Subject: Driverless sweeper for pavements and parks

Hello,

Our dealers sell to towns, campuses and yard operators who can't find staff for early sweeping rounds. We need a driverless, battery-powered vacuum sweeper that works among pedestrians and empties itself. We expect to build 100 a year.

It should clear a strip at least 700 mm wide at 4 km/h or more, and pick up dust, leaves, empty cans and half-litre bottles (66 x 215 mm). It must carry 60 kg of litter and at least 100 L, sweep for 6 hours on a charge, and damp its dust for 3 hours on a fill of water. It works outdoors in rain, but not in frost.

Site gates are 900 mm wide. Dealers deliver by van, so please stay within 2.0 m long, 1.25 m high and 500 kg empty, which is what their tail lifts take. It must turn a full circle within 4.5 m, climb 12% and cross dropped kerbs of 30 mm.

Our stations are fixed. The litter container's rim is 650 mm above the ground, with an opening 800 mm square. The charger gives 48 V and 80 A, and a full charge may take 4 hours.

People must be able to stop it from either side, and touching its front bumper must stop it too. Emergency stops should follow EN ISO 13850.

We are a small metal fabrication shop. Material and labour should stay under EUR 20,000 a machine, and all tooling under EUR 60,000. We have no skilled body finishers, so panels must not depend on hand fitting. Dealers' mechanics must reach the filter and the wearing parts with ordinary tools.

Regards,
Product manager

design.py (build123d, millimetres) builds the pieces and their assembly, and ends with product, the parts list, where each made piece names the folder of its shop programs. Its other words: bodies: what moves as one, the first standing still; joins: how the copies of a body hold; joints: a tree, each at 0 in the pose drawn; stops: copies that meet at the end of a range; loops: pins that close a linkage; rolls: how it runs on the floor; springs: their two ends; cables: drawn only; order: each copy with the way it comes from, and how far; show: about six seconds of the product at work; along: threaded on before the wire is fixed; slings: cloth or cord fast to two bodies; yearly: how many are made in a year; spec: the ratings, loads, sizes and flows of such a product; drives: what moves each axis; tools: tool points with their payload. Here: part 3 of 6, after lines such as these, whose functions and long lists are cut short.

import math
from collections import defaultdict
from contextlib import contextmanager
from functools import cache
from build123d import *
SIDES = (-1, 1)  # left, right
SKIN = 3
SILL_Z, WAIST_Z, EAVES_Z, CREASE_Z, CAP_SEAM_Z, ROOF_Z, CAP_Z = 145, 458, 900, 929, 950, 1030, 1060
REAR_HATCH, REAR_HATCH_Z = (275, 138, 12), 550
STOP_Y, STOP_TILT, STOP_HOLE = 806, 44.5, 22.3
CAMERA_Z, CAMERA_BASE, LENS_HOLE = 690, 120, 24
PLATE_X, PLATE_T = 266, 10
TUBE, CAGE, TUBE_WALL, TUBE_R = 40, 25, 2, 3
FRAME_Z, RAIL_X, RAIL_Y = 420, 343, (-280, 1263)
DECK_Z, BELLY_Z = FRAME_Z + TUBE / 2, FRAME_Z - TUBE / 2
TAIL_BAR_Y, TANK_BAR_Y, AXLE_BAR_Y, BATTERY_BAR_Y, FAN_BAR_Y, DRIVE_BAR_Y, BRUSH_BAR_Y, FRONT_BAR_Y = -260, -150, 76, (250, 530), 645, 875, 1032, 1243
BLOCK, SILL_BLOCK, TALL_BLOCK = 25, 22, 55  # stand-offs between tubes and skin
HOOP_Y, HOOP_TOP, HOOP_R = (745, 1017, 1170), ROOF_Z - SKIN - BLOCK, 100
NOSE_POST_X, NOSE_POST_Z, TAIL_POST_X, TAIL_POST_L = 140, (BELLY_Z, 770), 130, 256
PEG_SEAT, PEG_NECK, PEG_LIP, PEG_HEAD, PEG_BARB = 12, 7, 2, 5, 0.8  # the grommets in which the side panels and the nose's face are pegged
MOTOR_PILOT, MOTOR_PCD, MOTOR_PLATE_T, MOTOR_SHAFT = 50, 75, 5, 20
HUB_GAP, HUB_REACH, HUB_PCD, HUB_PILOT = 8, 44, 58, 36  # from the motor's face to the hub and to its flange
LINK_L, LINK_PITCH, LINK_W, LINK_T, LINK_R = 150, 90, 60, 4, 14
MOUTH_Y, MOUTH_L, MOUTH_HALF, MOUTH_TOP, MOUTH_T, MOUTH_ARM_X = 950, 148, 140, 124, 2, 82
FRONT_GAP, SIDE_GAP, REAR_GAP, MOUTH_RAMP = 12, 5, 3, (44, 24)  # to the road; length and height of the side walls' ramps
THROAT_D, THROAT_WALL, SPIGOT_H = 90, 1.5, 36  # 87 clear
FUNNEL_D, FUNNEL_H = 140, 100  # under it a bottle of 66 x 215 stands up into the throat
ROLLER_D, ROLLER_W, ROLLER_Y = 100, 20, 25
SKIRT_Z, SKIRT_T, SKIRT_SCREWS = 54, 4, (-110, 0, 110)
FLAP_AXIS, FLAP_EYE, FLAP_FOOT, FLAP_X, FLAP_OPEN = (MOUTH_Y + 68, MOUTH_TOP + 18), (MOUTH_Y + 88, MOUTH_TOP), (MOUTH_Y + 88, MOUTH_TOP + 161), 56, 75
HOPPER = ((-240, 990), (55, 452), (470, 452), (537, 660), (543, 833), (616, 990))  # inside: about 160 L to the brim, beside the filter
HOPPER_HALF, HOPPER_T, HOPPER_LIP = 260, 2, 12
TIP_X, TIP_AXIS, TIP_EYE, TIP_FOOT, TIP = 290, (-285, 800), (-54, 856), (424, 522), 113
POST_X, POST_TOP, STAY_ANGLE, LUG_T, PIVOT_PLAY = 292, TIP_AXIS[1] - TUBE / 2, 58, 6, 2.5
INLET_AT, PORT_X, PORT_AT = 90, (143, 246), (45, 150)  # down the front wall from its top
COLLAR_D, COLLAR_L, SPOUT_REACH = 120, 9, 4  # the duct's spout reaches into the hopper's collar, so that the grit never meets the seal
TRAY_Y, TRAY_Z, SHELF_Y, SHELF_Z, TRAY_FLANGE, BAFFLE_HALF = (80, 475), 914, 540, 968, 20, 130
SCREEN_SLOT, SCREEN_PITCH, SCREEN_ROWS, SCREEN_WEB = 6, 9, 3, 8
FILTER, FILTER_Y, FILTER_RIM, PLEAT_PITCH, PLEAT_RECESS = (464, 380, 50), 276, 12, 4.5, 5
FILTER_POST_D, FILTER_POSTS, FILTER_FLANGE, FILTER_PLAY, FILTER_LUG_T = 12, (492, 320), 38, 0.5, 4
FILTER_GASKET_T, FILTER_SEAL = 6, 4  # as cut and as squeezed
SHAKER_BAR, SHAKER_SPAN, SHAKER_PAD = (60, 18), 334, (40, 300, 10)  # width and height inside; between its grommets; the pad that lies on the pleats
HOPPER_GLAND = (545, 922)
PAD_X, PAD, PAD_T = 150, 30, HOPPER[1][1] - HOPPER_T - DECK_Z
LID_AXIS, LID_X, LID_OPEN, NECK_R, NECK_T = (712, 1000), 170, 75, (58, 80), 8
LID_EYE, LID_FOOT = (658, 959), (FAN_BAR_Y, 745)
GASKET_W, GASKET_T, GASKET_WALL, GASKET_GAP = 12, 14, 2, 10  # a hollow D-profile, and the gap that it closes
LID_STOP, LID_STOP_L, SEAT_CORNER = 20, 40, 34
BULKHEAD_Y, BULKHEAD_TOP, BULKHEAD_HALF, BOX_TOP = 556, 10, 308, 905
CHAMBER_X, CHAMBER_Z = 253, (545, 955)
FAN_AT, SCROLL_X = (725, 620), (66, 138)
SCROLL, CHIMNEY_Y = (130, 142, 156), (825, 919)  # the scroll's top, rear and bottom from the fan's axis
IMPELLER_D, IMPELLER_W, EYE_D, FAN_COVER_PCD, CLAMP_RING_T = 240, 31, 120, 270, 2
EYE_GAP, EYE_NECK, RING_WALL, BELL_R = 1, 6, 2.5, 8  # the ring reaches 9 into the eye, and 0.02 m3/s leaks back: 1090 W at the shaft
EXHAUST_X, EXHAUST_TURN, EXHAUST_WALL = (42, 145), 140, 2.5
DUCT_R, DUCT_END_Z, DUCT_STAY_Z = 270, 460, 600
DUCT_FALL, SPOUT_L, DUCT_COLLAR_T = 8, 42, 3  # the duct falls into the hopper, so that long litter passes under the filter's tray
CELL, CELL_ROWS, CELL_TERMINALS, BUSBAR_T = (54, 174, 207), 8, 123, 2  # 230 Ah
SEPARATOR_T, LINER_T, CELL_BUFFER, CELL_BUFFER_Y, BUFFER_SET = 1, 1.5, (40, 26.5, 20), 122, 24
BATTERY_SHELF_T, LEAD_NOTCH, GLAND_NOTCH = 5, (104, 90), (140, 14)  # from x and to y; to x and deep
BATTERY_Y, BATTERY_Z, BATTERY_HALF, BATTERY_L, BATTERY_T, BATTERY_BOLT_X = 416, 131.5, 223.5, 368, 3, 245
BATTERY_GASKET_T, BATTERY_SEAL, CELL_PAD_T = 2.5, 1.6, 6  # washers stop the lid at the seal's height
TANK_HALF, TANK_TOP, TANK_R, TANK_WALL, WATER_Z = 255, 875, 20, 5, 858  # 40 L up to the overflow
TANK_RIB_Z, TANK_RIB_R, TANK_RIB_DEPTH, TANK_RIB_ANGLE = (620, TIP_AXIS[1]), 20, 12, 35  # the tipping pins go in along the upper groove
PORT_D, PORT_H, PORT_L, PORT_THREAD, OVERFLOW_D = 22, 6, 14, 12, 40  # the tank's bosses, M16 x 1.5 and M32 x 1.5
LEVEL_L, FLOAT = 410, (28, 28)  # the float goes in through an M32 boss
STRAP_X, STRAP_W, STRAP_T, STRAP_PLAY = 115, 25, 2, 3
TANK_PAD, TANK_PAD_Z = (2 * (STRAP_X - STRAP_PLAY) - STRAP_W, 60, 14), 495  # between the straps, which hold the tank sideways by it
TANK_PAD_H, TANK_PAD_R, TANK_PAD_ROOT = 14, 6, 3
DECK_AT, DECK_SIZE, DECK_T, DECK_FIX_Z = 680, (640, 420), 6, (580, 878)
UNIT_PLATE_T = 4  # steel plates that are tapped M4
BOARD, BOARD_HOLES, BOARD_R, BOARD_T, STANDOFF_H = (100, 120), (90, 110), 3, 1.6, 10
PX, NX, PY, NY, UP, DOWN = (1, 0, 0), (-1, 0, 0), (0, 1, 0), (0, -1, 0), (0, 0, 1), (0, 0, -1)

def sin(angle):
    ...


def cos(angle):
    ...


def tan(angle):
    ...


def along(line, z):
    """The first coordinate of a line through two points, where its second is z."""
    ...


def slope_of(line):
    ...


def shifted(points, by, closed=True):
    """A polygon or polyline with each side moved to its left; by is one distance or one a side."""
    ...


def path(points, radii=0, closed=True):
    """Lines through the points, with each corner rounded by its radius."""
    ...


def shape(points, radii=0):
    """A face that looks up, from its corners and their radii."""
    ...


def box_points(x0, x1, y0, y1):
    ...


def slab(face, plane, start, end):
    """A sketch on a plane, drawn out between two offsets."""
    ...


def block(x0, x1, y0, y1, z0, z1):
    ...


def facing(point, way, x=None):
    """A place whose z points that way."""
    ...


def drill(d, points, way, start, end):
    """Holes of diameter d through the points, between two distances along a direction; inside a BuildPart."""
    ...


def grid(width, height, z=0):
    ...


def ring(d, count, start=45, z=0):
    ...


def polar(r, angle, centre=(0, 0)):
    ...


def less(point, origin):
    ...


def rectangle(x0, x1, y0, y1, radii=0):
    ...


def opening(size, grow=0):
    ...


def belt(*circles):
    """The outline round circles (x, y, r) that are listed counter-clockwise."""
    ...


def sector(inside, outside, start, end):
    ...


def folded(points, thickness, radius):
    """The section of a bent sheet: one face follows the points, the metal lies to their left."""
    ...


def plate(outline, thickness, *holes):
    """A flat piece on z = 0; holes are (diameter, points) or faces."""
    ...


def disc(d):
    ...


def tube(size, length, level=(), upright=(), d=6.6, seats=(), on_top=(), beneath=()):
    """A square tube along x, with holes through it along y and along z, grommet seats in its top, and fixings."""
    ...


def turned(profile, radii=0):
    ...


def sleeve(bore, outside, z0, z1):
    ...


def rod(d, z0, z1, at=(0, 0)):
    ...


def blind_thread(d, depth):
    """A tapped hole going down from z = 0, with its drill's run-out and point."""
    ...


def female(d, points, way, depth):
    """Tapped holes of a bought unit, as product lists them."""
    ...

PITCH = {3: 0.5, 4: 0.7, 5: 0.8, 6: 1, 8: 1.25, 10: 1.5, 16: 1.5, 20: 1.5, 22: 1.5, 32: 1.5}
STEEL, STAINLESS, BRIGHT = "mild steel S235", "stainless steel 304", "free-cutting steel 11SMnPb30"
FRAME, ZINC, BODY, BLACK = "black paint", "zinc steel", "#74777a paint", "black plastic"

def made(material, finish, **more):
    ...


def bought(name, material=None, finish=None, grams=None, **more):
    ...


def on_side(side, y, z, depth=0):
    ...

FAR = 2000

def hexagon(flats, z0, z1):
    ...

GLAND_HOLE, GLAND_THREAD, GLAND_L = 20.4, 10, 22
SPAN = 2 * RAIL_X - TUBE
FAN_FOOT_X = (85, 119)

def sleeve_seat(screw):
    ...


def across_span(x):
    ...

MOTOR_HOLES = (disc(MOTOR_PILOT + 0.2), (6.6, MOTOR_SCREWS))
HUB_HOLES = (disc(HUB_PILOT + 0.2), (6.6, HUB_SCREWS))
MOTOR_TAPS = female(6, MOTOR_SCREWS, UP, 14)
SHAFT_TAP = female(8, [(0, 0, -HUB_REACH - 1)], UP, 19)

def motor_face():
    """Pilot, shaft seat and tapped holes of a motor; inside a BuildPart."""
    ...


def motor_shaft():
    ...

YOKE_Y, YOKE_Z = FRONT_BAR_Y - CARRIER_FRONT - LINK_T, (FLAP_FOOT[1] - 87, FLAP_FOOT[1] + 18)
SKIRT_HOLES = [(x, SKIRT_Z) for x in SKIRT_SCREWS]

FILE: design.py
@made(STAINLESS, "stainless steel")
def make_mouth_yoke():
    return plate(rectangle(-MOUTH_ARM_X - 8, MOUTH_ARM_X + 8, *YOKE_Z, 5), LINK_T)


@made(STAINLESS, "stainless steel")
def make_mouth_arm():
    top = MOUTH_TOP + MOUTH_T
    outline = belt((MOUTH_Y - 20, top, 0), (MOUTH_Y + MOUTH_L / 2 - 4, top, 0), (*FLAP_AXIS, 11), (YOKE_Y, YOKE_Z[0] + 4, 0), (YOKE_Y, YOKE_Z[0] + 70, 0))
    return plate(outline, LINK_T, (10.2, [FLAP_AXIS]))


@made(STAINLESS, "stainless steel")
def make_flap_lug():
    """Hinge eye and crank in one."""
    (y, z), eye = less((MOUTH_Y + MOUTH_L / 2 + MOUTH_T, MOUTH_TOP), FLAP_AXIS), less(FLAP_EYE, FLAP_AXIS)
    outline = belt((0, 0, 11), (y, z - 24, 0), (*eye, 10)) - rectangle(-FAR, y, -FAR, z + MOUTH_T + 4)
    return plate(outline, LINK_T, (10.2, [(0, 0), eye]))


@made(STAINLESS, "stainless steel")
def make_yoke_lug():
    reach = YOKE_Y - FLAP_FOOT[0]
    return plate(belt((0, 0, 10), (reach, -11, 0), (reach, 14, 0)), LINK_T, disc(10.2))


def skirt(low, top, thickness):
    return plate(rectangle(-MOUTH_HALF, MOUTH_HALF, low, top), thickness, (6.6, SKIRT_HOLES))


@made("rubber NR", "black rubber")
def make_rear_skirt():
    return skirt(REAR_GAP, SKIRT_Z + 10, SKIRT_T)


@made("rubber NR", "black rubber")
def make_front_flap():
    return skirt(FRONT_GAP, SKIRT_Z + 10, SKIRT_T)


@made(STAINLESS, "stainless steel")
def make_skirt_strip():
    return skirt(SKIRT_Z - 9, SKIRT_Z + 9, MOUTH_T)


@bought(f"solid wheel {ROLLER_D} x {ROLLER_W}, PA6, plain bore 10, 80 kg", "PA6", "white plastic", 100)
def make_mouth_roller():
    r, web = ROLLER_D / 2, (ROLLER_W / 2 - 3, ROLLER_W / 2 + 3)
    return turned([(5.1, 0), (13, 0), (13, web[0]), (r - 9, web[0]), (r - 9, 0), (r, 0, 3), (r, ROLLER_W, 3), (r - 9, ROLLER_W), (r - 9, web[1]), (13, web[1]), (13, ROLLER_W), (5.1, ROLLER_W)])


CUFF_L = 32
HOSE_Z = (MOUTH_TOP + FUNNEL_H + SPIGOT_H, DUCT_END_Z + CUFF_L)


@bought("rubber hose cuff, bore 90", "rubber", "black rubber", 18)
def make_hose_cuff():
    return sleeve(THROAT_D, THROAT_D + 3, -CUFF_L, 0)


@bought("suction hose of coated fabric on a wire helix, bore 90", "fabric", "black rubber", 350)
def make_suction_hose():
    r, length = THROAT_D / 2, HOSE_Z[1] - HOSE_Z[0]
    ribs = [(r + 1.5 + 3.5 * (k % 2), 4 + k * (length - CUFF_L - 4) / 40) for k in range(41)]
    return turned([(r, 0), (r + 1.5, 0), *ribs, (r + 1.5, length), (r, length)])


@bought("worm-drive hose clamp 80-100, stainless", "stainless steel", "stainless steel", 35)
def make_hose_clamp():
    with BuildPart() as clamp:
        add([sleeve(THROAT_D + 3, THROAT_D + 4.6, 0, 12), block(THROAT_D / 2 + 1.8, THROAT_D / 2 + 12, -12, 12, 0, 12)])
    return clamp.part


# ---- Hopper
FRONT_WALL = HOPPER[-2:]
WALL_SLOPE = slope_of(FRONT_WALL)
WALL_PLANE = Plane(origin=(0, *HOPPER[-1]), x_dir=PX, z_dir=(0, sin(WALL_SLOPE), -cos(WALL_SLOPE)))  # its y runs down the front wall
RIM_Z = HOPPER[0][1]
HOPPER_LINE = [(HOPPER[-1][0] + HOPPER_LIP, RIM_Z), *HOPPER[::-1], (HOPPER[0][0] - HOPPER_LIP, RIM_Z)]
AIR_PORT = rectangle(*PORT_X, *PORT_AT, 6)


@made(STAINLESS, "stainless steel")
def make_hopper_tub():
    with BuildPart() as tub:
        add(slab(folded(HOPPER_LINE, HOPPER_T, HOPPER_T), Plane.YZ, -HOPPER_HALF, HOPPER_HALF))
        add([slab(face, WALL_PLANE, -1, 5) for face in (Pos(0, INLET_AT) * disc(COLLAR_D + 0.4), AIR_PORT)], mode=Mode.SUBTRACT)
        for wall in (HOPPER[:2], FRONT_WALL[::-1]):  # the lips are notched for the seat corners
            add([sloping(wall) * block(*sorted((side * (HOPPER_HALF - SEAT_CORNER), side * FAR)), -20, 3, -20, 20) for side in SIDES], mode=Mode.SUBTRACT)
    return tub.part


def hopper_side(*holes):
    return plate(shape(shifted(HOPPER, [-HOPPER_T] * 5 + [0]), [0, *[2 * HOPPER_T] * 3, HOPPER_T, 0]), HOPPER_T, *holes)


@made(STAINLESS, "stainless steel")
def make_hopper_side():
    return hopper_side()


@made(STAINLESS, "stainless steel")
def make_hopper_gland_side():
    return hopper_side((GLAND_HOLE, [HOPPER_GLAND]))


@made(STAINLESS, "stainless steel")
def make_hopper_rim():
    return tube(CAGE, HOPPER[-1][0] - HOPPER[0][0])


@made(STAINLESS, "stainless steel")
def make_tipping_arm():
    """Its neck swings clear of the rear shell's top edge."""
    elbow, top = (*polar(165, 90 - TIP - 1), 26), RIM_Z - CAGE - TIP_AXIS[1]
    web = belt(elbow, (250, -40, 20), (230, top, 0), (90, top, 0))
    return plate(belt((0, 0, 24), elbow) + web, LUG_T, disc(20.2), belt((185, 0, 20), (210, 0, 15), (190, top - 45, 15), (150, top - 45, 15)))


@made(STAINLESS, "stainless steel")
def make_eye_lug():
    top = RIM_Z - 4 - TIP_EYE[1]
    return plate(belt((0, 0, 11), (80, top - 20, 0), (80, top, 0), (-80, top, 0), (-80, top - 20, 0)), LUG_T, disc(10.2))


@made(STAINLESS, "stainless steel")
def make_inlet_collar():
    return sleeve(COLLAR_D - 2 * THROAT_WALL, COLLAR_D, 0, COLLAR_L)


@made(STAINLESS, "stainless steel")
def make_seat_corner():
    """It carries the lid's seal round a corner of the hopper; its welds are ground flush."""
    return plate(shape([(0, -HOPPER_LIP), (SEAT_CORNER, -HOPPER_LIP), (SEAT_CORNER, HOPPER_T), (0, SEAT_CORNER + HOPPER_T)]), HOPPER_T)


@made(STAINLESS, "stainless steel")
def make_lid_stop():
    """Four of them carry the lid and its vacuum, 490 N each when the mouth is choked."""
    with BuildPart() as stop:
        add(slab(opening((LID_STOP, LID_STOP, 0)), Plane.XY, -LID_STOP_L, 0))
    return stop.part


GASKET = f"hollow D seal {GASKET_W} x {GASKET_T} of closed-cell EPDM rubber, 60 N/m when squeezed to {GASKET_GAP}, self-adhesive, vulcanised to"


def hollow_seal(height, outline, *windows):
    """It stands on z = 0, and is vented to the outside. Outline and windows are limits in x and y, with a list of corner radii."""
    def moved(x0, x1, y0, y1, radii, by):
        return rectangle(x0 - by, x1 + by, y0 - by, y1 + by, [r + by for r in radii])

    with BuildPart() as seal:
        for wall, mode in ((0, Mode.ADD), (GASKET_WALL, Mode.SUBTRACT)):
            body = plate(moved(*outline, -wall), height - 2 * wall, *[moved(*window, wall) for window in windows])
            add(Pos(0, 0, wall) * body.fillet(GASKET_W / 2 - 1 - wall, body.faces().sort_by(Axis.Z)[-1].edges()), mode=mode)
        drill(2, [(sum(outline[:2]) / 2 + 5, outline[2], 5)], PY, -1, GASKET_W / 2)
    return seal.part


def ring_seal(x0, x1, y0, y1, r):
    # it is drawn half squeezed, so that its crown ends inside the bulkhead
    return hollow_seal((GASKET_T + GASKET_GAP) / 2, (x0 - GASKET_W, x1 + GASKET_W, y0 - GASKET_W, y1 + GASKET_W, [r + GASKET_W] * 4), (x0, x1, y0, y1, [r] * 4))


@bought(f"{GASKET} a ring of {COLLAR_D + 4} inside", "rubber", "black rubber", 22)
def make_inlet_gasket():
    r = COLLAR_D / 2 + 2
    return ring_seal(-r, r, -r, r, r)


@bought(f"{GASKET} a frame of {PORT_X[1] - PORT_X[0] + 4} x {PORT_AT[1] - PORT_AT[0] + 4} inside", "rubber", "black rubber", 24)
def make_screen_gasket():
    return ring_seal(PORT_X[0] - 2, PORT_X[1] + 2, PORT_AT[0] - 2, PORT_AT[1] + 2, 8)


# ---- Filter: it lies in a tray across the hopper's top. The air rises through screen and pleats, and a pocket leads it to the port
TRAY_LINE = [(along(FRONT_WALL, SHELF_Z - HOPPER_T), SHELF_Z), (SHELF_Y, SHELF_Z), (TRAY_Y[1], TRAY_Z), (TRAY_Y[0], TRAY_Z), (TRAY_Y[0], RIM_Z), (TRAY_Y[0] - TRAY_FLANGE, RIM_Z)]
TRAY_UNDERSIDE = shifted(TRAY_LINE, HOPPER_T, closed=False)
POCKET_X, POCKET_LINE = PORT_X[0] - 2, [(along(FRONT_WALL, HOPPER[-2][1] + 6), HOPPER[-2][1] + 6), (TRAY_Y[1] - 6, TRAY_Z - HOPPER_T)]
POCKET_L, FILTER_PLACE = math.dist(*POCKET_LINE), Pos(0, FILTER_Y, TRAY_Z)
FILTER_CLEAR = (FILTER[0] - 2 * FILTER_RIM, FILTER[1] - 2 * FILTER_RIM, 4)
FRAME_TOP = FILTER_SEAL + FILTER[2] + HOPPER_T


def sloping(line):
    """The place at a line's start in the side view: y runs along the line, and z to its left."""
    return Pos(0, *line[0]) * Rot(slope_of(line), 0, 0)


@made(STAINLESS, "stainless steel")
def make_filter_tray():
    """Its floor is the screen, 1000 cm2 open, through which the shaken dust falls back."""
    width, length, _ = FILTER_CLEAR
    pitch = (length + SCREEN_WEB) / SCREEN_ROWS
    with BuildPart() as tray:
        add(slab(folded(TRAY_LINE, HOPPER_T, HOPPER_T), Plane.YZ, -HOPPER_HALF, HOPPER_HALF))
        add(block(POCKET_X, FAR, POCKET_LINE[1][0], FAR, 0, FAR), mode=Mode.SUBTRACT)
        with BuildSketch(Plane(FILTER_PLACE)):
            with GridLocations(SCREEN_PITCH, pitch, (width - SCREEN_SLOT) // SCREEN_PITCH + 1, SCREEN_ROWS):
                Rectangle(SCREEN_SLOT, pitch - SCREEN_WEB)
        extrude(amount=-HOPPER_T, mode=Mode.SUBTRACT)
    return tray.part


@made(STAINLESS, "stainless steel")
def make_baffle():
    """A wear plate under the tray's ramp, which turns the litter down, away from the screen."""
    return plate(rectangle(-BAFFLE_HALF, BAFFLE_HALF, 4, math.dist(*TRAY_UNDERSIDE[1:3]) - 2, 3), HOPPER_T)


@made(STAINLESS, "stainless steel")
def make_pocket_cheek():
    corners = shifted([*TRAY_UNDERSIDE[:3], *POCKET_LINE[::-1]], [0, 0, 0, -HOPPER_T, 0])
    return plate(shape(corners, [0, 2 * HOPPER_T, 0, 0, 0]), HOPPER_T)


FILL_SENSOR_AT = ((POCKET_X + HOPPER_HALF) / 2, POCKET_L / 2)


@made(STAINLESS, "stainless steel")
def make_pocket_floor():
    return plate(rectangle(POCKET_X, HOPPER_HALF, 0, POCKET_L), HOPPER_T, (STOP_HOLE, [FILL_SENSOR_AT]))


FILTER_POST_L, FILTER_THREAD = FRAME_TOP, 14


@made(STAINLESS, "stainless steel")
def make_filter_post():
    with BuildPart() as post:
        add(rod(FILTER_POST_D, -FILTER_POST_L, 0))
        add(turned([(0, 0), *blind_thread(6, FILTER_THREAD)]), mode=Mode.SUBTRACT)
    return post.part


@made("foam", "black rubber")
def make_filter_gasket():
    """Closed-cell EPDM, 60 kPa when squeezed by a third: 1180 N, against the 630 N with which 4 kPa lifts the cartridge."""
    return plate(opening((*FILTER[:2], 4)), FILTER_GASKET_T, opening(FILTER_CLEAR))


@bought(f"pleated panel filter {FILTER[0]} x {FILTER[1]} x {FILTER[2]}, 3.1 m2 of PTFE-coated polyester, washable", "polyester", "white plastic", 2000)
def make_filter_cartridge():
    width, length, _ = FILTER_CLEAR
    count = round(length / PLEAT_PITCH)
    folds = [((k / count - 1) * length / 2, (4, FILTER[2] - PLEAT_RECESS - 4)[k % 2]) for k in range(2 * count + 1)]
    with BuildPart() as cartridge:
        add(plate(opening((*FILTER[:2], 4)), FILTER[2], opening((width, length - 2, 0))))
        chamfer(cartridge.faces().sort_by(Axis.Z)[-1].outer_wire().edges(), 1.5)
        add(slab(shape([(y, z + 4) for y, z in folds] + [(y, z - 4) for y, z in folds[::-1]]), Plane.YZ, -width / 2, width / 2))
    return cartridge.part


SHAKER_MOUNTS = [(0, side * SHAKER_SPAN / 2) for side in SIDES]


@made(STAINLESS, "stainless steel")
def make_filter_frame():
    """A pan over the cartridge's rim; its flanges stiffen it and locate the filter."""
    width, length = (size + 2 * (FILTER_PLAY - HOPPER_T) for size in FILTER[:2])
    with BuildPart() as frame:
        add(plate(opening((width, length, 0)), HOPPER_T, opening((FILTER_CLEAR[0], SHAKER_SPAN - 24, 20)), (PEG_SEAT, SHAKER_MOUNTS)))
        for turn, reach, run in ((0, width, length), (90, length, width), (180, width, length), (270, length, width)):
            flange = folded([(reach / 2 - 1, 0), (reach / 2 + HOPPER_T, 0), (reach / 2 + HOPPER_T, -FILTER_FLANGE)], HOPPER_T, HOPPER_T)
            add(Rot(0, 0, turn) * slab(flange, Plane.XZ, 2 - run / 2, run / 2 - 2))
    return frame.part


@made(STAINLESS, "stainless steel")
def make_filter_lug():
    """It is screwed down solid on its post, which sets the gasket's squeeze."""
    return plate(rectangle(-34, 11, -15, 15, [2, 10, 10, 2]), FILTER_LUG_T, disc(6.6))


@made(STAINLESS, "stainless steel")
def make_shaker_bar():
    """It rides on two grommets, with its own frequency near 110 Hz, and beats the pleats through its pad."""
    half, height = SHAKER_BAR[0] / 2, SHAKER_BAR[1]
    with BuildPart() as bar:
        add(slab(folded([(half, height), (half, 0), (-half, 0), (-half, height)], HOPPER_T, HOPPER_T), Plane.XZ, -SHAKER_SPAN / 2 - 14, SHAKER_SPAN / 2 + 14))
        drill(6.6, [(*p, 0) for p in SHAKER_MOUNTS], DOWN, 0, HOPPER_T)
        drill(4.5, unit_holes(["Filter shaker"]), DOWN, 0, HOPPER_T)
    return bar.part


@made("rubber NR", "black rubber")
def make_shaker_pad():
    return plate(opening((*SHAKER_PAD[:2], 5)), SHAKER_PAD[2], (14, unit_holes(["Filter shaker"])))


@bought("anti-vibration grommet M6 with a steel ferrule, for a 12 mm hole in 2 mm sheet, 600 N/mm", "rubber", "black rubber", 3)
def make_shaker_grommet():
    seat, end = PEG_SEAT / 2, -HOPPER_T - PEG_LIP
    return turned([(3.2, end), (seat + 1.5, end, 0.5), (seat + 1.5, -HOPPER_T), (seat, -HOPPER_T), (seat, 0), (seat + 3, 0), (seat + 3, PEG_LIP), (3.2, PEG_LIP)])


@bought("flat knurled thumb screw DIN 653 M6 x 15, stainless", "stainless steel", "stainless steel", 20, threads=[{"male": True, "d": 6, "pitch": 1, "from": [0, 0, 0], "to": [0, 0, -15]}])
def make_filter_knob():
    return turned([(0, -15), (3, -15, 0.6), (3, 0), (12, 0, 0.5), (12, 5, 0.5), (0, 5)])


@made("rubber NR", "black rubber")
def make_hopper_pad():
    return plate(opening((PAD, PAD, 4)), PAD_T)


# ---- Lid
LID_Z, LID_Y = RIM_Z + GASKET_GAP, (HOPPER_LINE[-1][0], HOPPER_LINE[0][0])
LID_TUBE_Y = (LID_Y[0] + 30, LID_Y[1] - 4)
LID_TIE_Y, LID_CORNER_R = (LID_TUBE_Y[0] + 40, LID_TUBE_Y[1] - 110), 45
LID_FACE = rectangle(-HOPPER_HALF - 20, HOPPER_HALF + 20, *LID_Y, [LID_CORNER_R, LID_CORNER_R, 10, 10])


@made(STAINLESS, "stainless steel")
def make_lid_plate():
    return plate(LID_FACE, HOPPER_T)


@bought(f"{GASKET} a frame of {2 * (HOPPER_HALF + 4 + GASKET_W)} x {LID_Y[1] - LID_Y[0]} with a cross bar", "rubber", "black rubber", 170)
def make_lid_gasket():
    """Its cross bar parts the dirty air from the clean, on the tray's flange. It is drawn crown up: y runs to the rear."""
    half, bar, r = HOPPER_HALF + 4, TRAY_LINE[-1][0] + 2, LID_CORNER_R - GASKET_W
    windows = (-half, half, GASKET_W - LID_Y[1], -bar - GASKET_W, [r, r, 5, 5]), (-half, half, -bar, -LID_Y[0] - GASKET_W, [5, 5, r, r])
    return hollow_seal(GASKET_T, (-half - GASKET_W, half + GASKET_W, -LID_Y[1], -LID_Y[0], [LID_CORNER_R] * 4), *windows)


@made(STAINLESS, "stainless steel")
def make_lid_beam():
    return tube(CAGE, LID_TUBE_Y[1] - LID_TUBE_Y[0])


@made(STAINLESS, "stainless steel")
def make_lid_tie():
    return tube(CAGE, 2 * LID_X - CAGE)


@made(STAINLESS, "stainless steel")
def make_lid_outrigger():
    """It carries a tie on to a stop."""
    return tube(CAGE, HOPPER_HALF - LID_STOP + 8 - LID_X - CAGE / 2)


@made(STAINLESS, "stainless steel")
def make_gooseneck():
    inside, outside = NECK_R
    middle, eye, low = (inside + outside) / 2, less(LID_EYE, LID_AXIS), LID_Z + HOPPER_T - LID_AXIS[1]
    spoke = belt((0, 0, 13), (*polar(middle, 250), (outside - inside) / 2))
    tab = rectangle(LID_TUBE_Y[1] - LID_AXIS[0] - 70, -inside - 4, low, low + CAGE - 4)
    return plate(sector(inside, outside, 165, 250) + spoke + tab + Pos(*eye) * disc(27), NECK_T, (10.2, [(0, 0), eye]))


# ---- Air box: bulkhead, clean-air chamber and fan scroll in one weldment
AIR, AIR_T = "light grey paint", 2
BULKHEAD_OFFSET = HOPPER_T + GASKET_GAP


def wall_line(offset):
    return [(p.Y, p.Z) for p in (WALL_PLANE.from_local_coords((0, v, offset)) for v in (BULKHEAD_TOP, 300))]


def knee(offset, y):
    return y, along([p[::-1] for p in wall_line(offset)], y)


BACK_Y = BULKHEAD_Y + AIR_T
BACK_KNEE, BACK_TOP = knee(BULKHEAD_OFFSET + AIR_T, BACK_Y), (along(wall_line(BULKHEAD_OFFSET + AIR_T), CHAMBER_Z[1]), CHAMBER_Z[1])
FILTER_LINE = [(BACK_Y, CHAMBER_Z[0]), (FAN_AT[0] + 80, CHAMBER_Z[0]), (FAN_AT[0] + 80, FAN_AT[1] + 80), (BACK_TOP[0] + 20, CHAMBER_Z[1]), BACK_TOP]
SCROLL_LINE = [(CHIMNEY_Y[0], BOX_TOP), (CHIMNEY_Y[0], FAN_AT[1] + SCROLL[0]), (FAN_AT[0] - SCROLL[1], FAN_AT[1] + SCROLL[0]), (FAN_AT[0] - SCROLL[1], FAN_AT[1] - SCROLL[2]), (CHIMNEY_Y[1], FAN_AT[1] - SCROLL[2]), (CHIMNEY_Y[1], BOX_TOP)]
FAN_PLATE_T, WALL_T = 6, 3  # the fan wall is tapped M6
FAN_PLACE = facing((SCROLL_X[0] - FAN_PLATE_T - MOTOR_PLATE_T, *FAN_AT), NX)
FAN_COVER_SCREWS = ring(FAN_COVER_PCD, 4)
STAY_PLACE = Pos(0, MOUTH_Y - THROAT_D / 2, DUCT_STAY_Z)  # behind the duct
SPOUT_MITRE, SPOUT_END = DUCT_FALL + 90 - WALL_SLOPE, BULKHEAD_OFFSET - SPOUT_REACH
STAY_FACE, STAY_W, STAY_H = SCROLL_X[0] - FAN_PLATE_T, 56, 32
STAY_SCREWS = [(STAY_FACE - WALL_T, 12 - STAY_H, side * 16) for side in SIDES]


def duct_oval(offset, across_x, down):
    """An ellipse about the duct, where it crosses a plane at that offset from the hopper's wall; across_x and down are added to its radii."""
    radii = THROAT_D / 2 / cos(SPOUT_MITRE) + down, THROAT_D / 2 + across_x
    return Pos(0, INLET_AT - (offset - SPOUT_END) * tan(SPOUT_MITRE)) * Rot(0, 0, 90) * Face(Wire([Edge.make_ellipse(*radii)]))


@made(STEEL, AIR)
def make_bulkhead():
    line = [wall_line(BULKHEAD_OFFSET)[0], knee(BULKHEAD_OFFSET, BULKHEAD_Y), (BULKHEAD_Y, DECK_Z + AIR_T), (BATTERY_BAR_Y[1] - TUBE / 2, DECK_Z + AIR_T)]
    with BuildPart() as wall:
        add(slab(folded(line, AIR_T, AIR_T), Plane.YZ, -BULKHEAD_HALF, BULKHEAD_HALF))
        add([block(x, x + 100, 0, FAR, 0, CHAMBER_Z[0] - 4) for x in (BATTERY_BOLT_X + 17, -BATTERY_BOLT_X - 117)], mode=Mode.SUBTRACT)
        add([slab(face, WALL_PLANE, 5, 20) for face in (duct_oval(BULKHEAD_OFFSET + AIR_T / 2, 0.5, 1.2), AIR_PORT)], mode=Mode.SUBTRACT)
        drill(9, [(side * BATTERY_BOLT_X, BATTERY_BAR_Y[1], DECK_Z) for side in SIDES], UP, -1, 5)
        drill(4.5, [(BULKHEAD_PLACE * Pos(p)).position for p in unit_holes(WATER_UNITS)], PY, -5, 5)
    return wall.part


def scroll_side():
    low, foot, front = FAN_AT[1] - SCROLL[2] - 8, (FAN_BAR_Y - TUBE / 2, FAN_BAR_Y + TUBE / 2), CHIMNEY_Y[1] + 6
    slope = [(along(FILTER_LINE[2:4], z) + 5, z) for z in (BOX_TOP, CHAMBER_Z[1])]
    corners = [(BACK_Y, low), (foot[0] - 30, low), (foot[0], DECK_Z), (foot[1], DECK_Z), (foot[1] + 30, low), (front, low), (front, BOX_TOP), *slope, BACK_TOP, BACK_KNEE]
    return shape([less(p, FAN_AT) for p in corners], [0, 0, 0, 0, 0, 100, 0, 20, 0, 0, 4])


@made(STEEL, AIR)
def make_fan_wall():
    stay = [less(tuple((STAY_PLACE * Pos(p)).position)[1:], FAN_AT) for p in STAY_SCREWS]
    return plate(scroll_side(), FAN_PLATE_T, disc(IMPELLER_D + 6), (6, FAN_COVER_SCREWS + stay))


@made(STEEL, AIR)
def make_middle_wall():
    return plate(scroll_side(), WALL_T, disc(EYE_D + 0.4))


@made(STEEL, AIR)
def make_filter_wall():
    corners = shifted(FILTER_LINE + [BACK_KNEE], [-4, -4, -4, -4, 0, 0])
    return plate(shape(corners, [0, 6, 6, 6, 0, 4]), UNIT_PLATE_T, (4, unit_holes(["Vacuum sensor"])), (5, [UNITS["Vacuum sensor"][3:]]))


@made(STEEL, AIR)
def make_scroll():
    with BuildPart() as scroll:
        add(slab(folded(SCROLL_LINE, AIR_T, [16, 118, 140, 142]), Plane.YZ, *SCROLL_X))
    return scroll.part


@made(STEEL, AIR)
def make_filter_wrap():
    with BuildPart() as wrap:
        add(slab(folded(FILTER_LINE, AIR_T, AIR_T), Plane.YZ, SCROLL_X[1] + WALL_T, CHAMBER_X - UNIT_PLATE_T))
    return wrap.part


@made(STEEL, AIR)
def make_fan_foot():
    return plate(rectangle(*SCROLL_X, -TUBE / 2 + 2, TUBE / 2 - 2), PLATE_T, (8, [(x, 0) for x in FAN_FOOT_X]))


RING_NOSE = SCROLL_X[1] + WALL_T - (FAN_PLACE.position.X + HUB_REACH + IMPELLER_W - 3)
INLET_RING = [(EYE_D / 2 - RING_WALL, -RING_NOSE), (EYE_D / 2, -RING_NOSE, 0.5), (EYE_D / 2, 0), (EYE_D / 2 + BELL_R, 0), (EYE_D / 2 + BELL_R, BELL_R + 2), (EYE_D / 2 - RING_WALL, BELL_R + 2)]


@made(STEEL, AIR)
def make_inlet_ring():
    """A bell mouth, welded in on a mandrel that is screwed in the fan cover's place."""
    return turned(INLET_RING, [0] * 6 + [BELL_R])


INLET, SPOUT_WAY = WALL_PLANE.from_local_coords((0, INLET_AT, SPOUT_END)), Vector(0, cos(DUCT_FALL), sin(DUCT_FALL))
DUCT_START = INLET + SPOUT_WAY * SPOUT_L
DUCT_LINE = [(DUCT_START.Y, DUCT_START.Z), (MOUTH_Y, INLET.Z + (MOUTH_Y - INLET.Y) * tan(DUCT_FALL)), (MOUTH_Y, DUCT_END_Z)]


@made(STAINLESS, "stainless steel")
def make_suction_duct():
    """A wear part: it draws out of the bulkhead once its stay is unscrewed."""
    bore = Face(disc(THROAT_D).outer_wire(), [disc(THROAT_D - 2 * THROAT_WALL).outer_wire()])
    with BuildPart() as duct:
        add(Solid.sweep(Plane(origin=DUCT_START, x_dir=PX, z_dir=SPOUT_WAY) * bore, Plane.YZ * path(DUCT_LINE, DUCT_R, closed=False)))
    return duct.part


@made(STAINLESS, "stainless steel")
def make_duct_spout():
    """Mitred to the hopper's wall; its butt weld is ground flush. z is its axis, x points up."""
    with BuildPart() as spout:
        add(sleeve(THROAT_D - 2 * THROAT_WALL, THROAT_D, -THROAT_D, SPOUT_L))
        split(bisect_by=Plane(origin=(0, 0, 0), z_dir=(-sin(SPOUT_MITRE), 0, cos(SPOUT_MITRE))))
    return spout.part


DUCT_COLLAR_AT = BULKHEAD_OFFSET + AIR_T


@made("rubber NR", "black rubber")
def make_duct_collar():
    """It is glued on the bulkhead's back, and grips the spout."""
    middle = DUCT_COLLAR_AT + DUCT_COLLAR_T / 2
    return plate(duct_oval(middle, 12, 14), DUCT_COLLAR_T, duct_oval(middle, -0.4, 0))


@made(STAINLESS, "stainless steel")
def make_duct_stay():
    with BuildPart() as stay:
        add(slab(folded([(STAY_FACE, -STAY_H), (STAY_FACE, 0), (-12, 0)], WALL_T, WALL_T + 1), Plane.XY, -STAY_W / 2, STAY_W / 2))
        drill(6.6, STAY_SCREWS, PX, -1, WALL_T + 1)
    return stay.part


@made(STEEL, ZINC)
def make_fan_cover():
    return plate(disc(FAN_COVER_PCD + 22), MOTOR_PLATE_T, *MOTOR_HOLES, (6.6, FAN_COVER_SCREWS))


FAN_MOTOR, FAN_MOTOR_L = "brushless motor 48 V 1200 W, 6500 rpm, with Hall sensors, keyed shaft 20", 160


@bought(FAN_MOTOR, "aluminium and steel", FRAME, 5950, threads=MOTOR_TAPS)
def make_fan_motor():
    with BuildPart() as unit:
        add([slab(opening((110, 110, 16)), Plane.XY, 0, 16), rod(96, 16, FAN_MOTOR_L)])
        with PolarLocations(0, 16):
            add(block(46, 55, -2, 2, 16, FAN_MOTOR_L - 20))
        motor_face()
    return unit.part


@bought(FAN_MOTOR, "steel", "bright steel", 250, threads=SHAFT_TAP)
def make_fan_rotor():
    return motor_shaft()


@made("PA12", "white plastic")
def make_impeller():
    """Nine backward-curved blades between a back plate and a shroud. It is balanced on its hub to G 6.3, by grinding the bead on its back."""
    eye, tip = EYE_D / 2 + EYE_GAP, IMPELLER_D / 2 - 0.5
    faces = [[polar(r, a + math.degrees(t / r)) for r, a in ((eye + 2, 0), ((eye + tip) / 2, 27), (tip, 44))] for t in (0, 4.5)]
    blade = Face(Wire([Edge.make_three_point_arc(*faces[0]), Edge.make_line(faces[0][2], faces[1][2]), Edge.make_three_point_arc(*faces[1][::-1]), Edge.make_line(faces[1][0], faces[0][0])]))
    with BuildPart() as wheel:
        add(Pos(0, 0, -4) * plate(disc(IMPELLER_D), 4, *HUB_HOLES))
        with PolarLocations(0, 9):
            add(slab(blade, Plane.XY, 3 - IMPELLER_W, -4))
        add(sleeve(2 * eye, IMPELLER_D, -IMPELLER_W, 3 - IMPELLER_W))
        add([sleeve(2 * eye, 2 * eye + 6, -IMPELLER_W - EYE_NECK, -IMPELLER_W), sleeve(IMPELLER_D - 10, IMPELLER_D, 0, 2)])
    return wheel.part


@made(STAINLESS, "stainless steel")
def make_clamp_ring():
    """Spreads the screws' load on the plastic of the impeller or a brush."""
    return plate(disc(HUB_PCD + 18), CLAMP_RING_T, *HUB_HOLES)


CHIMNEY = (SCROLL_X[0], SCROLL_X[1], CHIMNEY_Y[0] + AIR_T, CHIMNEY_Y[1] - AIR_T)
EXHAUST_AXIS = (CHIMNEY_Y[1] + 6, 0)


def chimney_face(grow):
    return shape(shifted(box_points(*CHIMNEY), -grow))


@made("PA12", BLACK)
def make_exhaust_hood():
    """Turns the air down on the back of the electronics deck, which it cools; the air leaves by the open underside."""
    (left, right), reach, end = EXHAUST_X, EXHAUST_AXIS[0] - CHIMNEY_Y[0] + 2, 180 - EXHAUST_TURN
    with BuildPart() as hood:
        add([slab(Pos(*EXHAUST_AXIS) * sector(3, reach, end, 180), Plane.YZ, left, right), slab(chimney_face(-0.3), Plane.XY, -12, 0)])
        hollow = Pos(*EXHAUST_AXIS) * (sector(3 + EXHAUST_WALL, reach - EXHAUST_WALL, end - 5, 180) & rectangle(-FAR, FAR, EXHAUST_WALL, FAR)).face()
        add([slab(hollow, Plane.YZ, left + EXHAUST_WALL, right - EXHAUST_WALL), slab(chimney_face(-EXHAUST_WALL), Plane.XY, -12, EXHAUST_WALL)], mode=Mode.SUBTRACT)
        add([slab(Pos(*EXHAUST_AXIS) * sector(r, r + 2, end, end + 15), Plane.YZ, left, right) for r in range(15, round(reach) - 8, 12)])  # finger guard
    return hood.part


# ---- Bought boxes stand on z = 0; each is drawn as its envelope, with a screw ear at each end
EAR, EAR_T = 12, 3

UNITS = {  # width, length, height, and the place on the plate that carries it
    "Left traction driver": (100, 125, 45, 232, -108), "Right traction driver": (100, 125, 45, -232, -108), "Fan driver": (90, 125, 45, -124, -108),
    "Steering driver": (60, 110, 35, -36, -101), "Fuse box": (90, 125, 40, 124, -108), "Contactor": (70, 70, 50, 37, -81), "Charge diode": (44, 50, 30, 37, -158),
    "Computer": (140, 125, 60, -216, 108), "Router": (70, 100, 30, -104, 96), "Actuator driver": (85, 125, 35, -20, 108), "Main converter": (70, 125, 40, 64, 108),
    "Logic converter": (50, 100, 32, 130, 96), "Safety relay": (23, 100, 65, 172, 96),
    "Left branch fuses": (22, 56, 30, 145, 172), "Right branch fuses": (22, 56, 30, -104, 174),
    "Stereo camera": (40, 160, 20, 0, CAMERA_Z), "Front radar": (70, 80, 20, 0, 610), "Loudspeaker": (80, 80, 45, 0, 610), "Inertial unit": (40, 40, 18, 95, 600),
    "Pump": (80, 150, 75, 244, 612), "Strainer": (50, 90, 50, 120, 625), "Valve": (36, 60, 55, 175, 625),
    "Isolator": (64, 64, 22, 892, 797), "Charging socket": (60, 64, 36, 824, 797), "Reset switch": (30, 30, 22, 856, 862), "Brake release": (30, 24, 22, 802, 862),
    "Battery manager": (86, 200, 18, -35, -62), "Main fuse": (40, 90, 20, -11, 75),
    "Vacuum sensor": (40, 50, 20, 650, 740), "Filter shaker": (50, 70, 20, 0, 0)}
TURNED_UNITS = ("Charge diode", "Left branch fuses", "Right branch fuses", "Stereo camera", "Loudspeaker", "Reset switch", "Brake release", "Battery manager")
DECK_UNITS, FACE_UNITS, WATER_UNITS, SERVICE_UNITS, BATTERY_UNITS = (list(UNITS)[a:b] for a, b in ((0, 15), (15, 19), (19, 22), (22, 26), (26, 28)))


def unit_place(name):
    return Pos(*UNITS[name][3:]) * Rot(0, 0, 90 * (name in TURNED_UNITS))


def unit_holes(names):
    return [tuple((unit_place(name) * Pos(0, side * (UNITS[name][1] + EAR) / 2)).position) for name in names for side in SIDES]


def boxed(name, fins=False, extra=()):
    width, length, height = UNITS[name][:3]
    with BuildPart() as unit:
        add(plate(opening((width, length + 2 * EAR, 4)), EAR_T, (4.5, [(0, side * (length + EAR) / 2) for side in SIDES])))
        add([slab(opening((width, length, 4)), Plane.XY, EAR_T, height), *extra])
        if fins:
            add([block(x, x + 5, -length, length, height - 8, height) for x in range(10 - width // 2, width // 2 - 10, 10)], mode=Mode.SUBTRACT)
    return unit.part


@bought("brushless motor driver 48 V 60 A, CAN, safe torque off, brake output", "aluminium", "black paint", 800)
def make_traction_driver():
    return boxed("Left traction driver", True)


@bought("brushless motor driver 48 V 40 A, CAN", "aluminium", "black paint", 700)
def make_fan_driver():
    return boxed("Fan driver", True)


@bought("brushless servo driver 48 V 20 A, CAN, brake output", "aluminium", "black paint", 300)
def make_steering_driver():
    return boxed("Steering driver", True)


@bought("distribution box 80 V 200 A, two live and six switched ways with resettable electronic fuses, return bar", "PA6", "dark grey plastic", 500)
def make_fuse_box():
    return boxed("Fuse box")


@bought("sealed contactor 48 V 200 A with precharge, 12 V coil", "PA6", BLACK, 450)
def make_contactor():
    return boxed("Contactor")


@bought("ideal-diode module 80 V 100 A, two inputs", "aluminium", "black paint", 150)
def make_charge_diode():
    return boxed("Charge diode")


@bought("fanless graphics computer 12 V 60 W, CAN, USB, Ethernet", "aluminium", "aluminium", 1500)
def make_computer():
    return boxed("Computer", True)


@bought("Ethernet switch with PoE, 4G router and RTK receiver, 12 V 45 W", "aluminium", "#34506e paint", 300)
def make_router():
    return boxed("Router")


@bought("ten-channel DC motor driver 24 V 15 A a channel, with sensor inputs, CAN", "aluminium", "black paint", 550)
def make_actuator_driver():
    return boxed("Actuator driver", True)


@bought("DC-DC converter 48 V to 24 V 40 A", "aluminium", "aluminium", 700)
def make_main_converter():
    return boxed("Main converter", True)


@bought("DC-DC converter 48 V to 12 V 20 A", "aluminium", "aluminium", 350)
def make_logic_converter():
    return boxed("Logic converter", True)


@bought("four-way electronic fuse module 12 to 24 V, 40 A in, each way set from 2 to 10 A, resettable", "PA6", "dark grey plastic", 70)
def make_branch_fuses():
    return boxed("Left branch fuses")


@bought("two-channel safety relay 12 V, for stop buttons, safety edges and the computer's stop output, with monitored manual reset", "PA6", "yellow plastic", 200)
def make_safety_relay():
    return boxed("Safety relay")


CAMERA_REACH = SKIN + BLOCK + 2


@bought("stereo camera 5 V 3 W, base 120, USB", "aluminium and glass", "black paint", 250)
def make_stereo_camera():
    return boxed("Stereo camera", extra=[rod(LENS_HOLE - 1, EAR_T, CAMERA_REACH, (0, side * CAMERA_BASE / 2)) for side in SIDES])


@bought("77 GHz radar 12 V 4 W, CAN", "PBT", BLACK, 180)
def make_front_radar():
    return boxed("Front radar")


@bought("weatherproof loudspeaker 12 V 15 W with amplifier", "ABS", BLACK, 380)
def make_loudspeaker():
    return boxed("Loudspeaker", extra=[sleeve(60, 72, 45, 50)])


@bought("inertial measuring unit 12 V 1 W, CAN", "aluminium", "#c0281e paint", 60)
def make_inertial_unit():
    return boxed("Inertial unit")


@bought("diaphragm water pump 12 V 40 W, 4 L/min, with 4 bar pressure switch", "PP and steel", BLACK, 700)
def make_pump():
    return boxed("Pump", extra=[rod(60, 75, 85, (0, -35))])


@bought("in-line water strainer, 10 mm tails", "PP", "white plastic", 90)
def make_strainer():
    return boxed("Strainer", extra=[rod(44, 50, 80)])


@bought("solenoid water valve 12 V 6 W, normally closed, two outlets", "PA6", "#34506e plastic", 120)
def make_valve():
    return boxed("Valve")


@bought("battery isolator 48 V 250 A, lockable", "PA6", "#c0281e plastic", 250)
def make_isolator():
    return boxed("Isolator", extra=[rod(50, 22, 27), block(-6, 6, -25, 25, 27, 42)])


@bought("charging socket 48 V 80 A with pilot contact", "PA6", "grey plastic", 180)
def make_charging_socket():
    return boxed("Charging socket", extra=[sleeve(36, 44, 36, 44)])


@bought("key switch, spring return, 1 NO, in its box, IP65", "PA6", BLACK, 60)
def make_reset_switch():
    return boxed("Reset switch", extra=[rod(22, 22, 34)])


@bought("brake release handle for two Bowden cables, locked by key in both positions, IP65", "aluminium and steel", "#c0281e paint", 100)
def make_brake_release():
    return boxed("Brake release", extra=[rod(10, 22, 34), block(-5, 5, -16, 16, 34, 42)])


@bought("vacuum sensor 12 V, 0 to -10 kPa, CAN, with a sealed port in its base", "PA6", BLACK, 50)
def make_vacuum_sensor():
    return boxed("Vacuum sensor")


@bought("sealed vibration motor 24 V 20 W, 150 N at 4000 rpm", "aluminium and steel", "aluminium", 280)
def make_filter_shaker():
    return boxed("Filter shaker")


@bought("battery management unit 16S 200 A, with cell balancing, thermistors and CAN", "aluminium", "#34506e paint", 600)
def make_battery_manager():
    return boxed("Battery manager")


@bought("bolted fuse 80 V 150 A in its holder", "PA6", BLACK, 120)
def make_main_fuse():
    return boxed("Main fuse")


# ---- Battery: the origin lies under the middle of the case, on the floor
TRAY_FLOOR, BATTERY_TOP = BATTERY_Z + BATTERY_T, BELLY_Z - UNIT_PLATE_T - BATTERY_SEAL
CELL_FLOOR, CELL_PITCH = TRAY_FLOOR + LINER_T, CELL[0] + SEPARATOR_T
TERMINAL_Z = CELL_FLOOR + CELL[2] + 4
ROW_PITCH, END_WALL_Y = CELL_TERMINALS + CELL_PITCH, BATTERY_L / 2 - 2 * BATTERY_T
BATTERY_BOLTS = [(side * BATTERY_BOLT_X, y - BATTERY_Y, BATTERY_TOP) for side in SIDES for y in BATTERY_BAR_Y]
BATTERY_LID_SCREWS = [(side * BATTERY_BOLT_X, y, BATTERY_TOP) for side in SIDES for y in (-25, BATTERY_L / 2 - 14)]
BATTERY_SHELF_Z = CELL_FLOOR + CELL[2] + BUFFER_SET + BATTERY_SHELF_T
GLAND_Z, GLAND_X, VENT_X = BATTERY_TOP - 16, {"plus": 0, "bus": -88, "minus": -124}, 110
CELL_BUFFERS = [(side * k * CELL_PITCH, row * CELL_BUFFER_Y) for side in SIDES for k in (1, 3) for row in SIDES]
CELL_TOPS = [(0, side * CELL_TERMINALS / 2, CELL[2] + 4) for side in SIDES]


@made(STEEL, FRAME)
def make_battery_tray():
    half = [(BATTERY_BOLT_X + 20, BATTERY_TOP), (BATTERY_HALF, BATTERY_TOP), (BATTERY_HALF, TRAY_FLOOR)]
    with BuildPart() as tray:
        add(slab(folded(half + [(-x, z) for x, z in half[::-1]], BATTERY_T, BATTERY_T), Plane.XZ, -BATTERY_L / 2, BATTERY_L / 2))
        drill(9, BATTERY_BOLTS + BATTERY_LID_SCREWS, DOWN, -1, 5)
    return tray.part


def battery_end(*holes):
    """Its weld fills the corners beside the tray's upper bends, and is ground flush for the gasket."""
    return plate(rectangle(-BATTERY_HALF, BATTERY_HALF, TRAY_FLOOR, BATTERY_TOP, [BATTERY_T, BATTERY_T, 0, 0]), BATTERY_T, *holes)


@made(STEEL, FRAME)
def make_battery_rear_wall():
    return battery_end((GLAND_HOLE, [(VENT_X, GLAND_Z)]))


@made(STEEL, FRAME)
def make_battery_front_wall():
    return battery_end((GLAND_HOLE, [(-x, GLAND_Z) for x in GLAND_X.values()]))


@made(STEEL, FRAME)
def make_battery_lid():
    """Drawn from below. It carries nothing electric, and lifts straight off."""
    return plate(opening((2 * BATTERY_BOLT_X + 40, BATTERY_L, 5)), UNIT_PLATE_T, (9, BATTERY_BOLTS + BATTERY_LID_SCREWS))


@made("ABS V0", "grey plastic")
def make_battery_shelf():
    """It covers the busbars, and carries fuse and manager, which are wired in the open tray; the cells' leads rise through its notch."""
    x, y, (lead_x, lead_y), (gland_x, depth) = BATTERY_HALF - 1, END_WALL_Y - 1, LEAD_NOTCH, GLAND_NOTCH
    half = [(lead_x, lead_y), (x, lead_y), (x, y), (gland_x, y), (gland_x, y - depth), (-gland_x, y - depth), (-gland_x, y), (-x, y)]
    return plate(shape(half + [(u, -v) for u, v in half[::-1]], 5), BATTERY_SHELF_T, (4.5, unit_holes(BATTERY_UNITS)))


@made("foam", "black rubber")
def make_battery_gasket():
    """A whole sheet, which also insulates the lid over the terminals."""
    buffers = [Pos(*p) * opening((CELL_BUFFER[0], CELL_BUFFER[2], 0), 1) for p in CELL_BUFFERS]
    return plate(opening((2 * BATTERY_BOLT_X - 17, BATTERY_L, 3)), BATTERY_GASKET_T, *buffers)


@made("foam", "black rubber")
def make_cell_pad():
    """Firm EPDM foam, 80 kPa when squeezed by a third: two of them clamp each row of cells with 2.7 kN."""
    return plate(rectangle(-CELL[1], CELL[1], CELL_FLOOR + 5, CELL_FLOOR + CELL[2] - 5), CELL_PAD_T)


@made("PET", "white plastic")
def make_cell_mat():
    return plate(opening((2 * (BATTERY_HALF - BATTERY_T), 2 * END_WALL_Y - 1, 3)), LINER_T)


@made("PET", "white plastic")
def make_row_liner():
    return plate(rectangle(CELL_PAD_T + 1 - BATTERY_HALF, BATTERY_HALF - CELL_PAD_T - 1, 0, CELL[2], 2), LINER_T)


@made("PET", "white plastic")
def make_cell_separator():
    """It stands loose between two cells, and the pads clamp it with them."""
    return plate(rectangle(-CELL[1] / 2, CELL[1] / 2, 0, CELL[2], 2), SEPARATOR_T)


@made("rubber NR", "black rubber")
def make_cell_buffer():
    """One stands above the shelf and one below: the lid presses both by a tenth on the shoulders of two cells, between their vents and terminals."""
    width, height, thickness = CELL_BUFFER
    return plate(rectangle(-width / 2, width / 2, 0, height, 2), thickness)


@bought("prismatic LiFePO4 cell 3.2 V 230 Ah, 174 x 54 x 207, M6 terminals", "aluminium", "#2f6fb5 plastic", 4150, threads=female(6, CELL_TOPS, DOWN, 10))
def make_cell():
    with BuildPart() as cell:
        add(slab(opening((*CELL[:2], 3)), Plane.XY, 0, CELL[2]))
        add([rod(18, CELL[2], z, (x, y)) for x, y, z in CELL_TOPS])
        drill(6, CELL_TOPS, DOWN, 0, 10)
    return cell.part


@made("copper", "copper")
def make_busbar():
    return plate(opening((CELL_PITCH + 22, 22, 6)), BUSBAR_T, (6.6, [(side * CELL_PITCH / 2, 0) for side in SIDES]))


@bought("tubular cable lug 35 mm2, M6", "copper", "tin", 12)
def make_cable_lug():
    with BuildPart() as lug:
        add(plate(rectangle(-8, 18, -8, 8, [8, 0, 0, 8]), BUSBAR_T, disc(6.6)))
        add(facing((14, 0, 6.5), PX) * rod(13, 0, 20))
    return lug.part


COLLECTOR = "charging collector 48 V 80 A, two copper pads on an insulator with brass inserts"
COLLECTOR_TAPS = [(side * TAIL_POST_X, 0, 0) for side in SIDES]


@bought(COLLECTOR, "PA6", BLACK, 300, threads=female(6, COLLECTOR_TAPS, DOWN, 14))
def make_collector():
    with BuildPart() as bar:
        add(block(-TAIL_POST_X - 15, TAIL_POST_X + 15, -24, 16, -30, 0))
        drill(6, COLLECTOR_TAPS, DOWN, 0, 14)
    return bar.part


@bought(COLLECTOR, "copper", "copper", 100)
def make_collector_pad():
    with BuildPart() as pad:
        add(block(-40, 40, -29, -24, -28, -2))
    return pad.part


# ---- Water tank, under the hopper's rear slope
TANK_SLOPE = shifted(HOPPER[:2], -BULKHEAD_OFFSET, closed=False)
TANK_REAR, TANK_PORT_Y = RAIL_Y[0], (TAIL_BAR_Y + TANK_BAR_Y) / 2
TANK = [(TANK_REAR, DECK_Z), (along(TANK_SLOPE, DECK_Z), DECK_Z), (along(TANK_SLOPE, TANK_TOP), TANK_TOP), (TANK_REAR, TANK_TOP)]
TANK_PORTS = {  # place, direction and hole
    "Filler coupling": ((0, TANK_REAR, REAR_HATCH_Z), NY, PORT_D), "Tank outlet": ((-170, TANK_PORT_Y, DECK_Z), DOWN, PORT_D), "Overflow pipe": ((190, TANK_PORT_Y, DECK_Z), DOWN, OVERFLOW_D),
    "Breather": ((60, TANK_REAR + 38, TANK_TOP), UP, PORT_D), "Level sensor": ((-60, TANK_REAR + 48, TANK_TOP), UP, OVERFLOW_D)}
PORT_MALE = [{"male": True, "d": 16, "pitch": PITCH[16], "from": [0, 0, 0], "to": [0, 0, -PORT_THREAD]}]


def tank_body(wall):
    """Its rear and its sloping wall have two stiffening grooves each; a hollow pad stands out of the rear one, between the straps."""
    apex, corners, radii = TANK_RIB_DEPTH + TANK_RIB_R * (1 / cos(TANK_RIB_ANGLE) - 1), [], []
    for line, levels in ((TANK[1:3], TANK_RIB_Z), (TANK[::-3], TANK_RIB_Z[::-1])):
        way, half = slope_of(line), apex / tan(TANK_RIB_ANGLE)
        middles = [(along(line, z), z) for z in levels]
        corners += [line[0], *[p for at in middles for p in (polar(-half, way, at), polar(apex, way + 90, at), polar(half, way, at))], line[1]]
        radii += [TANK_R - wall, *[TANK_RIB_R + k * wall for k in (-1, 1, -1)] * len(levels), TANK_R - wall]
    with BuildPart() as body:
        add(slab(shape(shifted(corners, wall), radii), Plane.YZ, wall - TANK_HALF, TANK_HALF - wall))
        fillet([e for f in body.faces().filter_by(Plane.YZ) for e in f.edges()], 14 - wall)
        add(slab(Pos(0, TANK_PAD_Z) * opening(TANK_PAD, -wall), Plane.XZ.offset(-TANK_REAR - wall), 0, TANK_PAD_H))
        fillet([e for f in body.faces().filter_by(Plane.XZ) for w in f.inner_wires() for e in w.edges()], TANK_PAD_ROOT + wall)
        fillet(body.faces().sort_by(Axis.Y)[0].edges(), TANK_PAD_R - wall)
    return body.part


@made("HDPE", "white plastic")
def make_tank():
    with BuildPart() as tank:
        add(tank_body(0))
        add(tank_body(TANK_WALL), mode=Mode.SUBTRACT)
        for at, way, d in TANK_PORTS.values():
            drill(d, [at], way, -TANK_WALL - 3, 1)
    return tank.part


def tank_boss(thread, d):
    return turned([(thread / 2, -PORT_L), (d / 2, -PORT_L, 0.8), (d / 2, -PORT_H), (d / 2 + 4, -PORT_H), (d / 2 + 4, 0), (thread / 2, 0)])


@bought("spin-weld tank boss M16 x 1.5", "HDPE", "white plastic", 4, threads=female(16, [(0, 0, 0)], DOWN, PORT_L))
def make_tank_boss():
    return tank_boss(16, PORT_D)


@bought("spin-weld tank boss M32 x 1.5", "HDPE", "white plastic", 9, threads=female(32, [(0, 0, 0)], DOWN, PORT_L))
def make_overflow_boss():
    return tank_boss(32, OVERFLOW_D)


OVERFLOW_L = WATER_Z - DECK_Z + PORT_H


@bought(f"overflow standpipe 25 x 2 x {OVERFLOW_L:g}, M32 x 1.5 with sealing ring", "PP", "grey plastic", 65, threads=[{**PORT_MALE[0], "d": 32}])
def make_overflow_pipe():
    """It passes a hose's 30 L/min to the road at 0.02 bar."""
    with BuildPart() as pipe:
        add([rod(25, -OVERFLOW_L, 18), rod(32, -PORT_THREAD, 0), hexagon(38, 0, 8)])
        add(rod(21, -FAR, FAR), mode=Mode.SUBTRACT)
    return pipe.part


def tank_fitting(bore, *outside):
    """It seals on its boss by a ring in its collar; outside: diameters and heights above the boss."""
    with BuildPart() as fitting:
        add([rod(16, -PORT_THREAD, 0), hexagon(22, 0, 5), *[rod(size, 5, height) for size, height in outside]])
        add(rod(bore, -FAR, FAR), mode=Mode.SUBTRACT)
    return fitting.part


@bought("self-closing water coupling DN10, M16 x 1.5 with sealing ring", "brass", "brass", 110, threads=PORT_MALE)
def make_filler_coupling():
    return tank_fitting(10, (26, 16), (17, 36))


@bought("hose tail 10 mm, M16 x 1.5 with sealing ring", "PA6", BLACK, 12, threads=PORT_MALE)
def make_tank_outlet():
    return tank_fitting(8, (11, 18))


@bought("tank breather, M16 x 1.5 with sealing ring", "PA6", BLACK, 12, threads=PORT_MALE)
def make_breather():
    return tank_fitting(8, (20, 14))


LEVEL_SENSOR = f"reed-chain level sensor 10 to 180 ohm, {LEVEL_L} long, with a magnet float of {FLOAT[0]}, M32 x 1.5 with sealing ring"


@bought(LEVEL_SENSOR, "stainless steel", "stainless steel", 240, threads=[{**PORT_MALE[0], "d": 32}])
def make_level_sensor():
    with BuildPart() as sensor:
        add([rod(12, -LEVEL_L, 0), rod(18, -LEVEL_L, 3 - LEVEL_L), rod(32, -PORT_THREAD, 0), hexagon(38, 0, 10)])
    return sensor.part


@bought(LEVEL_SENSOR, "PP", BLACK, 8)
def make_level_float():
    # it lies on its collar, as in a dry tank; its ride up the stem is left out
    (d, height), low = FLOAT, 3 - LEVEL_L
    return turned([(6.5, low), (d / 2, low, 2), (d / 2, low + height, 2), (6.5, low + height)])


STRAP_REAR_BOLT = (0, TANK_REAR, FRAME_Z)


@made(STAINLESS, "stainless steel")
def make_tank_strap():
    line = [(TANK_REAR, BELLY_Z + 4), TANK[3], TANK[2], TANK[1], (AXLE_BAR_Y + TUBE / 2 - 4, DECK_Z)]
    with BuildPart() as strap:
        add(slab(folded(line, STRAP_T, [TANK_R, TANK_R, STRAP_T]), Plane.YZ, -STRAP_W / 2, STRAP_W / 2))
        drill(6.6, [STRAP_REAR_BOLT], NY, -1, 5)
        drill(6.6, [(0, AXLE_BAR_Y, DECK_Z)], UP, -1, 5)
    return strap.part


@made(STEEL, FRAME)
def make_tail_member():
    return tube(TUBE, SPAN, across_span(STRAP_X), d=sleeve_seat(6))


@bought("misting nozzle 0.1 L/min, M10 bulkhead, 8 mm push-in", "brass", "brass", 25, threads=[{"male": True, "d": 10, "pitch": 1.5, "from": [0, 0, 0], "to": [0, 0, -13]}])
def make_spray_nozzle():
    return turned([(1, 10), (1, -24), (4, -24), (4, -13), (5, -13), (5, 0), (8, 0), (8, 10, 2)])


# ---- Electronics deck: x runs to the right as seen from the front, y up
DECK_PLACE = facing((0, HOOP_Y[1] + CAGE / 2 + DECK_T, DECK_AT), PY, NX)
FACE_PLACE = facing((0, RAIL_Y[1] + CAGE - 2, 0), PY, NX)
BULKHEAD_PLACE = facing((0, BACK_Y, 0), PY, NX)
SERVICE_PLACE = on_side(-1, 0, WAIST_Z, SKIN + BLOCK + CAGE) * Pos(0, -WAIST_Z)
BOARD_AT = (242, 105)
BOARD_SCREWS = [(BOARD_AT[0] + x, BOARD_AT[1] + y) for x, y, _ in grid(*BOARD_HOLES)]
